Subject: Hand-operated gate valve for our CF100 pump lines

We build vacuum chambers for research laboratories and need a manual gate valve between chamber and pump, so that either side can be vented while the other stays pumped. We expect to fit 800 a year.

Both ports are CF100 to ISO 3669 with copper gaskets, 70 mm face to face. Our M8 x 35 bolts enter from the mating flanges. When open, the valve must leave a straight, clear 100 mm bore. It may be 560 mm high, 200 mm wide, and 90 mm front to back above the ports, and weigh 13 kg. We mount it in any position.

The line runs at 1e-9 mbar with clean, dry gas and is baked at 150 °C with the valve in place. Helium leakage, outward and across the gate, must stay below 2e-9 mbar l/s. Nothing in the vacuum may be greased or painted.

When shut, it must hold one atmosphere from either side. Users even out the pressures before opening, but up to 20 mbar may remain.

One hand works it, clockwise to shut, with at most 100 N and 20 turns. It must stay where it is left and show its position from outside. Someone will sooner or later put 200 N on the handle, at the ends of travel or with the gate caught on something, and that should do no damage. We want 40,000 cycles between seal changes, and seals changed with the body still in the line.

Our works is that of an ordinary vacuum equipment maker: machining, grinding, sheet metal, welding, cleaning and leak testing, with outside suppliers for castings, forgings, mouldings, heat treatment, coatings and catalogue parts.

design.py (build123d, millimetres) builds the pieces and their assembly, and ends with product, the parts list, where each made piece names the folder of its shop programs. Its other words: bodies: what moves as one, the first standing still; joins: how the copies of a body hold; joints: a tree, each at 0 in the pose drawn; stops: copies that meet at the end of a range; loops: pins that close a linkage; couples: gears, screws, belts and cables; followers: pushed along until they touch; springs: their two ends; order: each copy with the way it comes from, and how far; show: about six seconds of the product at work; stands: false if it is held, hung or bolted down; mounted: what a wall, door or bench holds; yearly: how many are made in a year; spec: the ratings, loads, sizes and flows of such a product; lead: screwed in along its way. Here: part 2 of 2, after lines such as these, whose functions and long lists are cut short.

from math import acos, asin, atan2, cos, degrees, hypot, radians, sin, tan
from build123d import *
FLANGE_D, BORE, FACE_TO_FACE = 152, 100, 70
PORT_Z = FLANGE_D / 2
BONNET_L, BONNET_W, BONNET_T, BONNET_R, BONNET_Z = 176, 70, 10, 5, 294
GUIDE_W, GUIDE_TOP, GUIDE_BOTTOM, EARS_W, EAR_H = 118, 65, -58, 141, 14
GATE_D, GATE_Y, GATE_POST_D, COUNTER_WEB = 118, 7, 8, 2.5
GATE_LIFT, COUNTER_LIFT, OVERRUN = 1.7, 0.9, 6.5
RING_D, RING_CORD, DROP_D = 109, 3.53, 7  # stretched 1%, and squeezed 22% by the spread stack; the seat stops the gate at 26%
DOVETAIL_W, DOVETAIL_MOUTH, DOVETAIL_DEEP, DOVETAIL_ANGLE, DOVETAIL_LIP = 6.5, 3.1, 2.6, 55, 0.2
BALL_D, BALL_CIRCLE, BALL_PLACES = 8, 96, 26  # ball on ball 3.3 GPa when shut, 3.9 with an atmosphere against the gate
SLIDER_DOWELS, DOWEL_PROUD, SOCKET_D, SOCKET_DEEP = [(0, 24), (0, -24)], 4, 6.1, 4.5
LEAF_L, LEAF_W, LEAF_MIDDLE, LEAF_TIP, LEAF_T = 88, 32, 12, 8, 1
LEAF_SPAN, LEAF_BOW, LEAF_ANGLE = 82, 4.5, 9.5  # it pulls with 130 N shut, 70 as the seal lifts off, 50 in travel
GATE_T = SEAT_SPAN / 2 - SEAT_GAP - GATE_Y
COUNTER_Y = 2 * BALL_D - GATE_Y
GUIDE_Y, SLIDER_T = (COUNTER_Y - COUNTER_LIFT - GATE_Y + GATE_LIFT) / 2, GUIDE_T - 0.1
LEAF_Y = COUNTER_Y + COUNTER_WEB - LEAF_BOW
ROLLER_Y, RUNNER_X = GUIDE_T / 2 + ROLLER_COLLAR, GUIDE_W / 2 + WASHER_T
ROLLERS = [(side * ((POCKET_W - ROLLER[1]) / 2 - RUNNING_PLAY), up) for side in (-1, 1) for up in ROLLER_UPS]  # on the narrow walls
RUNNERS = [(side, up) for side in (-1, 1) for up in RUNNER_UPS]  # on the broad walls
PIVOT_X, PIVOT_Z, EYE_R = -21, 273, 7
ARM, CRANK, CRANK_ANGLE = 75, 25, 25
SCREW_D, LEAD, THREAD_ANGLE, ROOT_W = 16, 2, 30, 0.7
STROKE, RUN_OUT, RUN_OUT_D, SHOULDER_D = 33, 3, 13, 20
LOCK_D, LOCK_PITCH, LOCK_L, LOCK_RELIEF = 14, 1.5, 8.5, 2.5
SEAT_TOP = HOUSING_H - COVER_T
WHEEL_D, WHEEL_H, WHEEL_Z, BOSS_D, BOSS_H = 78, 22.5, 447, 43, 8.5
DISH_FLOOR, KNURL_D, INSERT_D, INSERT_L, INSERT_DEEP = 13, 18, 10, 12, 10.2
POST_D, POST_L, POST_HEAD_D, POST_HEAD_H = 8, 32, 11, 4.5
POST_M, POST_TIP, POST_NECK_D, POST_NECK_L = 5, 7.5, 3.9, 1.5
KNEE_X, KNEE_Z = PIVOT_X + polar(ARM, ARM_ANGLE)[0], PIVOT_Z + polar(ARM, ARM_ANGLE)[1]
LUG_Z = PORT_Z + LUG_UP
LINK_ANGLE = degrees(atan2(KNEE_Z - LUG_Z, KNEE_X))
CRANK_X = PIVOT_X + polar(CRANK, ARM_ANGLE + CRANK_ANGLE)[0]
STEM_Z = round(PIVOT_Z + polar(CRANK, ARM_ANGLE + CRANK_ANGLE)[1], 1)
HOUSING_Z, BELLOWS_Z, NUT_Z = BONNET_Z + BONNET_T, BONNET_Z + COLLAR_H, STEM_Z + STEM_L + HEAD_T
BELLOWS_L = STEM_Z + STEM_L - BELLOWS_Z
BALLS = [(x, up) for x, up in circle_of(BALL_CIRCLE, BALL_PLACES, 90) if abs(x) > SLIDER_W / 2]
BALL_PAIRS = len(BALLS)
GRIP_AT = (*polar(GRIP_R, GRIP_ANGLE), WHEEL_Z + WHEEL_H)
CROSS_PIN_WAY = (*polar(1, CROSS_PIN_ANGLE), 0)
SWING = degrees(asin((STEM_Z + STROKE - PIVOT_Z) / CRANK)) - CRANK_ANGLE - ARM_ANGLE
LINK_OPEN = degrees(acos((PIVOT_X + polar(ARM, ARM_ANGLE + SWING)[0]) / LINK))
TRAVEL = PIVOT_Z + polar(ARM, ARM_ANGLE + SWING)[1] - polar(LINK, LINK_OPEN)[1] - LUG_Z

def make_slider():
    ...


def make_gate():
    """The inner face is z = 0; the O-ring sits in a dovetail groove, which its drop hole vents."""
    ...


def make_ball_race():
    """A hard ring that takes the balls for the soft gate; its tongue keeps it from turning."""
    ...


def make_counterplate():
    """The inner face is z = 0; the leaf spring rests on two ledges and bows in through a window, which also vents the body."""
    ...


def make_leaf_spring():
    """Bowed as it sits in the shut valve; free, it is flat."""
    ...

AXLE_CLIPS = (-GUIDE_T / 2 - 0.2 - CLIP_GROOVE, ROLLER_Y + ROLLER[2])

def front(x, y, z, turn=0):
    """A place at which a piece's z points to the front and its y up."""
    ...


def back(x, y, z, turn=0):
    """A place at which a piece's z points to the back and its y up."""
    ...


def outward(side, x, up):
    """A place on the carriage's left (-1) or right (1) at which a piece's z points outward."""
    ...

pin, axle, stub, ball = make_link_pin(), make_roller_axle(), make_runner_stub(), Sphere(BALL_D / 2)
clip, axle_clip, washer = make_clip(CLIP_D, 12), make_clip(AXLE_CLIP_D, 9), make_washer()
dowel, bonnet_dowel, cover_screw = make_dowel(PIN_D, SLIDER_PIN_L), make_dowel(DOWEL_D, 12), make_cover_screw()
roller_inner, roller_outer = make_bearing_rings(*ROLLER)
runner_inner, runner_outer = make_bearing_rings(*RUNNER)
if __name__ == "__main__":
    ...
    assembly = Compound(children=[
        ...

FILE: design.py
        *[front(x, GUIDE_Y - ROLLER_Y, PORT_Z + up) * roller_inner for x, up in ROLLERS],  # Roller inner ring
        *[front(x, GUIDE_Y - ROLLER_Y, PORT_Z + up) * roller_outer for x, up in ROLLERS],  # Roller outer ring
        *[front(x, GUIDE_Y - y, PORT_Z + up, -90) * axle_clip for y in AXLE_CLIPS for x, up in ROLLERS],  # Roller clip
        *[outward(side, GUIDE_W / 2, up) * stub for side, up in RUNNERS],  # Runner stub
        *[outward(side, RUNNER_X, up) * runner_inner for side, up in RUNNERS],  # Runner inner ring
        *[outward(side, RUNNER_X, up) * runner_outer for side, up in RUNNERS],  # Runner outer ring
        *[outward(side, GUIDE_W / 2, up) * washer for side, up in RUNNERS],  # Runner washer
        *[Location((x, y, PORT_Z + up)) * ball for y in (BALL_D / 2 - GATE_Y, COUNTER_Y - BALL_D / 2) for x, up in BALLS],  # Ball
        front(0, GUIDE_Y, PORT_Z) * make_slider(),  # Slider-1
        *[back(x, GUIDE_Y - SLIDER_T / 2 - DOWEL_PROUD, PORT_Z + up) * dowel for x, up in SLIDER_DOWELS],  # Slider dowel
        back(0, -GATE_Y, PORT_Z) * make_gate(),  # Gate-1
        back(0, -GATE_Y, PORT_Z) * make_ball_race(),  # Ball race-1
        front(0, DOVETAIL_DEEP - GATE_Y - GATE_T - RING_CORD / 2, PORT_Z) * Torus(RING_D / 2, RING_CORD / 2),  # Gate seal-1
        front(0, COUNTER_Y, PORT_Z) * make_counterplate(),  # Counterplate-1
        back(0, LEAF_Y, PORT_Z) * make_leaf_spring(),  # Leaf spring-1
        back(0, LEAF_Y + LEAF_T, PORT_Z, -90) * clip,  # Gate clip-1
    ])


def copies(name, last, first=1):
    return [f"{name}-{k}" for k in range(first, last + 1)]


def made(material, finish, *names, **more):
    return {name: {"folder": name.lower().replace(" ", "_"), "material": material, "finish": finish, **more} for name in names}


def stainless(standard, *names, grade="304", **more):
    return {name: {"bought": standard, "material": f"stainless steel {grade}", "finish": "stainless steel", **more} for name in names}


def thread(male, d, pitch, start, end):
    return [{"male": male, "d": d, "pitch": pitch, "from": [0, 0, start], "to": [0, 0, end]}]


def joint(name, kind, on, moves, at, axis, span=None, **more):
    return {"name": name, "type": kind, "on": on, "moves": moves, "at": at, "axis": axis, **({"range": span} if span else {}), **more}


def put(way, travel, *names):
    return {"put": names, "from": way, "travel": travel}


def group(name, first, *steps):
    return {"group": name, "steps": [{"put": [first]}, *steps]}


UP, DOWN, FRONT, BACK, LEFT, RIGHT = [0, 0, 1], [0, 0, -1], [0, -1, 0], [0, 1, 0], [-1, 0, 0], [1, 0, 0]
OPEN = 360 * STROKE / LEAD
PORT = [0, 0, PORT_Z]

product = {
    "name": "Manual UHV gate valve, DN100 CF",
    "yearly": 800,
    "pieces": {
        **made("stainless steel 304", "stainless steel", "Body half", "Port flange", "Rib", "Bottom", "Stop button", "Top flange",
               "Bonnet", "Bracket", "Link", "Guide plate", "Gate", "Stop collar"),
        **made("stainless steel 316L", "stainless steel", "Bellows collar", "Bellows"),
        **made("stainless steel 303", "stainless steel", "Spindle", "Pointer"),
        **made("stainless steel 440C", "stainless steel", "Ball race", "Counterplate"),
        # 17-4PH is cut from stock that is sold aged (H1150): a hand's full force puts 4.8 kN on the stem
        **made("stainless steel 17-4PH", "stainless steel", "Stem", "Lever"),
        **made("stainless steel 17-4PH", "stainless steel", "Grip post", threads=thread(True, POST_M, 0.8, -POST_TIP, -POST_NECK_L)),
        **made("stainless spring steel 301", "stainless steel", "Leaf spring", flexible=True),
        **made("bronze CuSn12", "bronze", "Drive nut", "Guide bush", "Slider", "Crank block"),
        **made("bronze CuAl10", "bronze", "Link pin", "Roller axle", "Runner stub"),
        **made("aluminium 6061-T6", "black anodised", "Housing", "Bearing cover"),
        **made("brass C360", "brass", "Wheel hub"),
        **made("brass C360", "brass", "Post bush", threads=thread(False, POST_M, 0.8, -INSERT_DEEP, 0)),
        **made("bakelite", "black plastic", "Handwheel", "Grip"),
        **made("PET", "white plastic", "Label"),
        **stainless("ISO4762 M6x12", "Bonnet screw"),
        **stainless("ISO4762 M5x20", "Housing screw"),
        **stainless("ISO4762 M4x25", "Stem screw"),
        **stainless("ISO4762 M4x10", "Pointer screw"),
        **stainless("ISO10642 M4x20", "Cover screw"),
        **stainless("thin nut ISO 8675 M14 x 1.5", "Lock nut", threads=thread(False, LOCK_D, LOCK_PITCH, 0, 7)),
        **stainless("ISO2338 4x12", "Bonnet dowel"),
        **stainless("ISO2338 4x20", "Cross pin"),
        **stainless("hardened dowel pin ISO 8734 4 x 18", "Stop pin", grade="420"),
        **stainless("hardened dowel pin ISO 8734 6 x 16", "Crank pin", grade="420"),
        **stainless("hardened dowel pin ISO 8734 6 x 22", "Slider dowel", grade="420"),
        **stainless("DIN6799 4", "Roller clip"),
        **stainless("DIN6799 6", "Pin clip", "Gate clip"),
        **stainless("ISO7089 M8", "Runner washer"),
        **stainless("wire snap ring DIN 7993 B 30", "Snap ring"),
        **stainless("BALL 8", "Ball", grade="440C"),  # grade 10, bought with a dry film of WS2
        **stainless("BEARING 696", "Roller inner ring", "Roller outer ring", grade="440C"),  # open and degreased
        **stainless("BEARING 6001", "Runner inner ring", "Runner outer ring", grade="440C"),  # open and degreased
        # a matched pair, back to back, good for 8 kN of thrust either way; PFPE grease, as on the screw, bears the bake
        **{name: {"bought": "angular contact ball bearing 7002 AC", "material": "bearing steel 100Cr6", "finish": "steel"}
           for name in ("Bearing inner ring", "Bearing outer ring")},
        "Gate seal": {"bought": "ORING 104.37x3.53", "material": "rubber FKM", "finish": "black rubber"},
        "Bonnet seal": {"bought": "FKM O-ring 113.97 x 2.62", "material": "rubber FKM", "finish": "black rubber", "grams": 4},
    },
    "bodies": {
        "frame": ["Body half-1"],
        "wheel": ["Spindle-1", "Stop collar-1", "Stop pin-1", *copies("Bearing inner ring", 2), "Lock nut-1", "Wheel hub-1",
                  "Cross pin-1", "Handwheel-1", "Post bush-1", "Grip post-1"],
        "grip": ["Grip-1"],
        "stem": ["Stem-1", "Drive nut-1", *copies("Stem screw", 4), "Pointer-1", "Pointer screw-1"],
        "blocks": copies("Crank block", 2),
        "lever": ["Lever-1", "Crank pin-1"],
        "links": [*copies("Link", 2), *copies("Link pin", 3, 2), *copies("Pin clip", 3, 2), *copies("Pin clip", 6, 5)],
        "carriage": ["Guide plate-1", *copies("Roller axle", 4), *copies("Roller inner ring", 4), *copies("Roller clip", 8),
                     *copies("Runner stub", 4), *copies("Runner inner ring", 4), *copies("Runner washer", 4),
                     *copies("Ball", 2 * BALL_PAIRS)],  # the balls roll loose in their holes
        **{f"roller {k}": [f"Roller outer ring-{k}"] for k in range(1, 5)},
        **{f"runner {k}": [f"Runner outer ring-{k}"] for k in range(1, 5)},
        "slider": ["Slider-1", *copies("Slider dowel", 2)],
        "gate": ["Gate-1", "Ball race-1", "Gate seal-1", "Gate clip-1", "Leaf spring-1"],  # the leaf's tips follow the counterplate
        "counterplate": ["Counterplate-1"],
    },
    "joins": [
        # TIG: ports, mouth and button from the vacuum side, the ports' seams dressed flush; the halves, over a gauge block,
        # and the bottom right through; ribs stitched; the bracket along both flanks
        ["Body half-1", "Body half-2", "weld"],
        *[[f"Port flange-{k}", f"Body half-{k}", "weld"] for k in (1, 2)],
        *[[f"Rib-{k}", f"Body half-{(k + 1) // 2}", "weld"] for k in range(1, 5)],
        *[[end, half, "weld"] for end in ("Bottom-1", "Top flange-1") for half in copies("Body half", 2)],
        ["Stop button-1", "Bottom-1", "weld"],
        ["Bracket-1", "Bonnet-1", "weld"],
        # laser welded from below, with a gauge blade through the forks of stem and bracket; to renew the bellows this seam is milled out
        ["Bellows collar-1", "Bonnet-1", "weld"],
        # laser edge welds seal the bellows to the lips of both collar and stem; the stem's end stands under springs
        ["Bellows-1", "Bellows collar-1", "weld"],
        ["Label-1", "Body half-1", "glue"],
        ["Lock nut-1", "Spindle-1", "glue"],  # screwed tight with a thread locker for 180 C, like the next two
        ["Pointer screw-1", "Drive nut-1", "glue"],
        ["Grip post-1", "Post bush-1", "glue"],
        ["Crank pin-1", "Lever-1", "press"],
        ["Cross pin-1", "Spindle-1", "press"],
        ["Stop pin-1", "Spindle-1", "press"],
        ["Snap ring-1", "Bellows collar-1", "snap"],
        *[[dowel, "Top flange-1", "press"] for dowel in copies("Bonnet dowel", 2)],
        *[[dowel, "Slider-1", "press"] for dowel in copies("Slider dowel", 2)],
        *[[axle, "Guide plate-1", "press"] for axle in copies("Roller axle", 4) + copies("Runner stub", 4)],
        ["Handwheel-1", "Wheel hub-1", "overmould"],
        ["Handwheel-1", "Post bush-1", "overmould"],
    ],
    "joints": [
        joint("wheel", "hinge", "frame", "wheel", [0, 0, HOUSING_Z + SEAT_TOP], UP, [0, OPEN]),
        joint("grip", "hinge", "wheel", "grip", GRIP_AT, UP),
        joint("stem", "slide", "frame", "stem", [0, 0, BELLOWS_Z], UP, [0, STROKE]),
        joint("lever", "hinge", "frame", "lever", [PIVOT_X, 0, PIVOT_Z], FRONT, [0, SWING]),
        joint("blocks", "slide", "stem", "blocks", [CRANK_X, 0, STEM_Z], RIGHT, [0, PIVOT_X + CRANK - CRANK_X]),
        joint("knee", "hinge", "lever", "links", [KNEE_X, 0, KNEE_Z], FRONT, [LINK_OPEN - LINK_ANGLE - SWING, 0]),
        joint("carriage", "slide", "frame", "carriage", PORT, UP, [0, TRAVEL]),
        *[joint(f"roller {k}", "hinge", "carriage", f"roller {k}", [x, GUIDE_Y - ROLLER_Y, PORT_Z + up], FRONT)
          for k, (x, up) in enumerate(ROLLERS, 1)],
        *[joint(f"runner {k}", "hinge", "carriage", f"runner {k}", [side * RUNNER_X, 0, PORT_Z + up], RIGHT)
          for k, (side, up) in enumerate(RUNNERS, 1)],
        joint("overrun", "slide", "carriage", "slider", PORT, DOWN, [0, OVERRUN]),
        joint("gate lift", "slide", "slider", "gate", PORT, BACK, [0, GATE_LIFT]),
        joint("counterplate lift", "slide", "slider", "counterplate", PORT, FRONT, [0, COUNTER_LIFT]),
    ],
    "couples": [{"follows": "stem", "drive": "wheel", "ratio": LEAD / 360, "between": ["Drive nut-1", "Spindle-1"], "left": True}],
    "loops": [
        {"between": ["blocks", "lever"], "at": [CRANK_X, 0, STEM_Z], "axis": FRONT},
        {"between": ["links", "carriage"], "at": [0, 0, LUG_Z], "axis": FRONT},
    ],
    "followers": [
        # through the ramps the leaf spring drives the slider home, and holds it there with four times the weight of the plates
        {"joint": "overrun", "between": ["Slider-1", "Stop button-1"], "toward": 1},
        {"joint": "gate lift", "between": ["Ball race-1", "Ball-1"], "toward": 1},
        {"joint": "counterplate lift", "between": ["Counterplate-1", f"Ball-{BALL_PAIRS + 1}"], "toward": 1},
    ],
    "stops": [
        {"joint": "wheel", "at": 0, "between": ["Drive nut-1", "Stop collar-1"]},
        {"joint": "wheel", "at": OPEN, "between": ["Drive nut-1", "Spindle-1"]},
    ],
    "springs": [
        {"copy": "Bellows-1", "from": ["frame", [0, 0, BELLOWS_Z]], "to": ["stem", [0, 0, BELLOWS_Z + BELLOWS_L]]},
        {"copy": "Leaf spring-1", "from": ["gate", [0, LEAF_Y + LEAF_T, PORT_Z]], "to": ["counterplate", [LEAF_SPAN / 2, LEAF_Y + LEAF_BOW, PORT_Z]]},
    ],
    "order": [
        group("front half", "Body half-1", put(FRONT, 20, "Port flange-1"), put(FRONT, 20, *copies("Rib", 2))),
        group("rear half", "Body half-2", put(BACK, 20, "Port flange-2"), put(BACK, 20, *copies("Rib", 4, 3))),
        group("floor", "Bottom-1", put(DOWN, 20, "Stop button-1")),
        {"put": ["@front half"]},
        put(BACK, 40, "@rear half"),
        put(DOWN, 30, "@floor"),
        put(UP, 20, "Top flange-1"),
        put(UP, 20, *copies("Bonnet dowel", 2)),
        put(UP, 20, "Bonnet seal-1"),
        group("sealed stem", "Stem-1", put(DOWN, 100, "Bellows-1"), put(DOWN, 100, "Bellows collar-1")),  # helium tested as a unit
        group("screw", "Spindle-1",
              {**put(DOWN, 34, "Drive nut-1"), "lead": -LEAD, "at": [0, 0, NUT_Z]},
              put(DOWN, 20, "Stop collar-1"),
              put(CROSS_PIN_WAY, 30, "Stop pin-1")),
        # hub and bush already stand in the mould when the wheel is pressed
        group("wheel", "Handwheel-1", put(DOWN, 20, "Wheel hub-1"), put(UP, 20, "Post bush-1"), put(UP, 20, "Grip-1"), put(UP, 50, "Grip post-1")),
        group("crank", "Lever-1", put(FRONT, 20, "Crank pin-1"), put(FRONT, 20, "Crank block-1"), put(BACK, 20, "Crank block-2")),
        group("slide", "Slider-1", put(BACK, 20, *copies("Slider dowel", 2))),
        *[group(f"runner {k}", f"Runner stub-{k}", put([-side, 0, 0], 25, f"Runner inner ring-{k}", f"Runner outer ring-{k}"),
                put([-side, 0, 0], 15, f"Runner washer-{k}")) for k, (side, _) in enumerate(RUNNERS, 1)],
        group("guide", "Guide plate-1",
              put(FRONT, 30, *copies("Roller axle", 4)),
              put(FRONT, 20, *copies("Roller inner ring", 4), *copies("Roller outer ring", 4)),
              put(UP, 15, *copies("Roller clip", 8)),
              *[put([side, 0, 0], 20, f"@runner {k}") for k, (side, _) in enumerate(RUNNERS, 1)]),
        group("carriage", "Gate-1",
              put(FRONT, 20, "Gate seal-1"),
              put(BACK, 30, "Ball race-1"),
              put(BACK, 30, "@slide"),
              put(BACK, 40, "@guide"),
              put(BACK, 20, *copies("Ball", BALL_PAIRS)),
              put(BACK, 20, *copies("Ball", 2 * BALL_PAIRS, BALL_PAIRS + 1)),
              put(BACK, 20, "Counterplate-1"),
              put(BACK, 20, "Leaf spring-1"),
              {"put": ["Gate clip-1"], "path": [[0, 0, 10], [0, 20, 0]]}),
        group("insert", "Bonnet-1",
              put(DOWN, 20, "Bracket-1"),
              put(UP, 90, "@sealed stem"),
              put(DOWN, 90, "Guide bush-1"),
              {"put": ["Snap ring-1"], "path": [[0, 0, -10], [1.4, 0, 0], [0, 0, -60]]},
              put(UP, 20, "@screw"),
              put(UP, 30, *copies("Stem screw", 4)),
              put(UP, 170, "Housing-1"),
              put(UP, 140, *copies("Housing screw", 4)),
              put(RIGHT, 20, "Pointer-1"),
              put(RIGHT, 20, "Pointer screw-1"),
              put(UP, 70, "Bearing inner ring-1", "Bearing outer ring-1"),
              put(UP, 70, "Bearing inner ring-2", "Bearing outer ring-2"),
              put(UP, 50, "Lock nut-1"),
              put(UP, 50, "Bearing cover-1"),
              put(UP, 30, *copies("Cover screw", 4)),
              put(UP, 40, "@wheel"),
              put(CROSS_PIN_WAY, 50, "Cross pin-1"),
              put(LEFT, 60, "@crank"),
              put(FRONT, 30, "Link pin-1"),
              put(DOWN, 15, "Pin clip-1", "Pin clip-4"),
              put(FRONT, 30, "Link pin-2"),
              put(FRONT, 20, "Link-1"),
              put(FRONT, 30, "Link pin-3"),
              put(BACK, 40, "@carriage"),
              put(BACK, 20, "Link-2"),
              put(RIGHT, 15, *copies("Pin clip", 3, 2), *copies("Pin clip", 6, 5))),
        put(UP, 300, "@insert"),
        put(UP, 30, *copies("Bonnet screw", 8)),
        put(FRONT, 30, "Label-1"),
    ],
    "show": [{"move": {"wheel": OPEN}, "seconds": 3}, {"move": {"wheel": 0}, "seconds": 3}],
    "stands": False,
    "mounted": copies("Port flange", 2),
    "spec": {
        "mates": [["Port flange-1", "CF100 flange", [0, -FACE_TO_FACE / 2, PORT_Z], FRONT],
                  ["Port flange-2", "CF100 flange", [0, FACE_TO_FACE / 2, PORT_Z], BACK]],
        "vacuum": [*copies("Body half", 2), *copies("Port flange", 2), "Bottom-1", "Stop button-1", "Top flange-1", "Bonnet-1",
                   "Bellows collar-1", "Bellows-1", "Stem-1", "Gate-1"],  # the walls; carriage and linkage lie within them
        "size": [BONNET_L, WHEEL_D, WHEEL_Z + WHEEL_H + POST_L + POST_HEAD_H],
        "work": [{"drive": "wheel", "by": "hand", "out": "gate lift", "travel": GATE_LIFT, "newtons": 1300}],  # only as the O-ring is squeezed
        "mbar": 1e-9,
        "grams": 11000,
        "bake_c": 150,  # the housing then reaches 130
        "flows": [{"of": "air", "bar": 1, "in": [0, -FACE_TO_FACE / 2 + 5, PORT_Z], "out": [0, FACE_TO_FACE / 2 - 5, PORT_Z],
                   "open": {"wheel": OPEN}, "shut": {"wheel": 0}, "bore": BORE}],
        "loads": [*[{"on": "Gate-1", "newtons": 950, "way": way} for way in (BACK, FRONT)],  # one atmosphere from either side
                  {"joint": "wheel", "newton_metres": 6}],  # a hand's full force: 200 N at the grip
    },
}
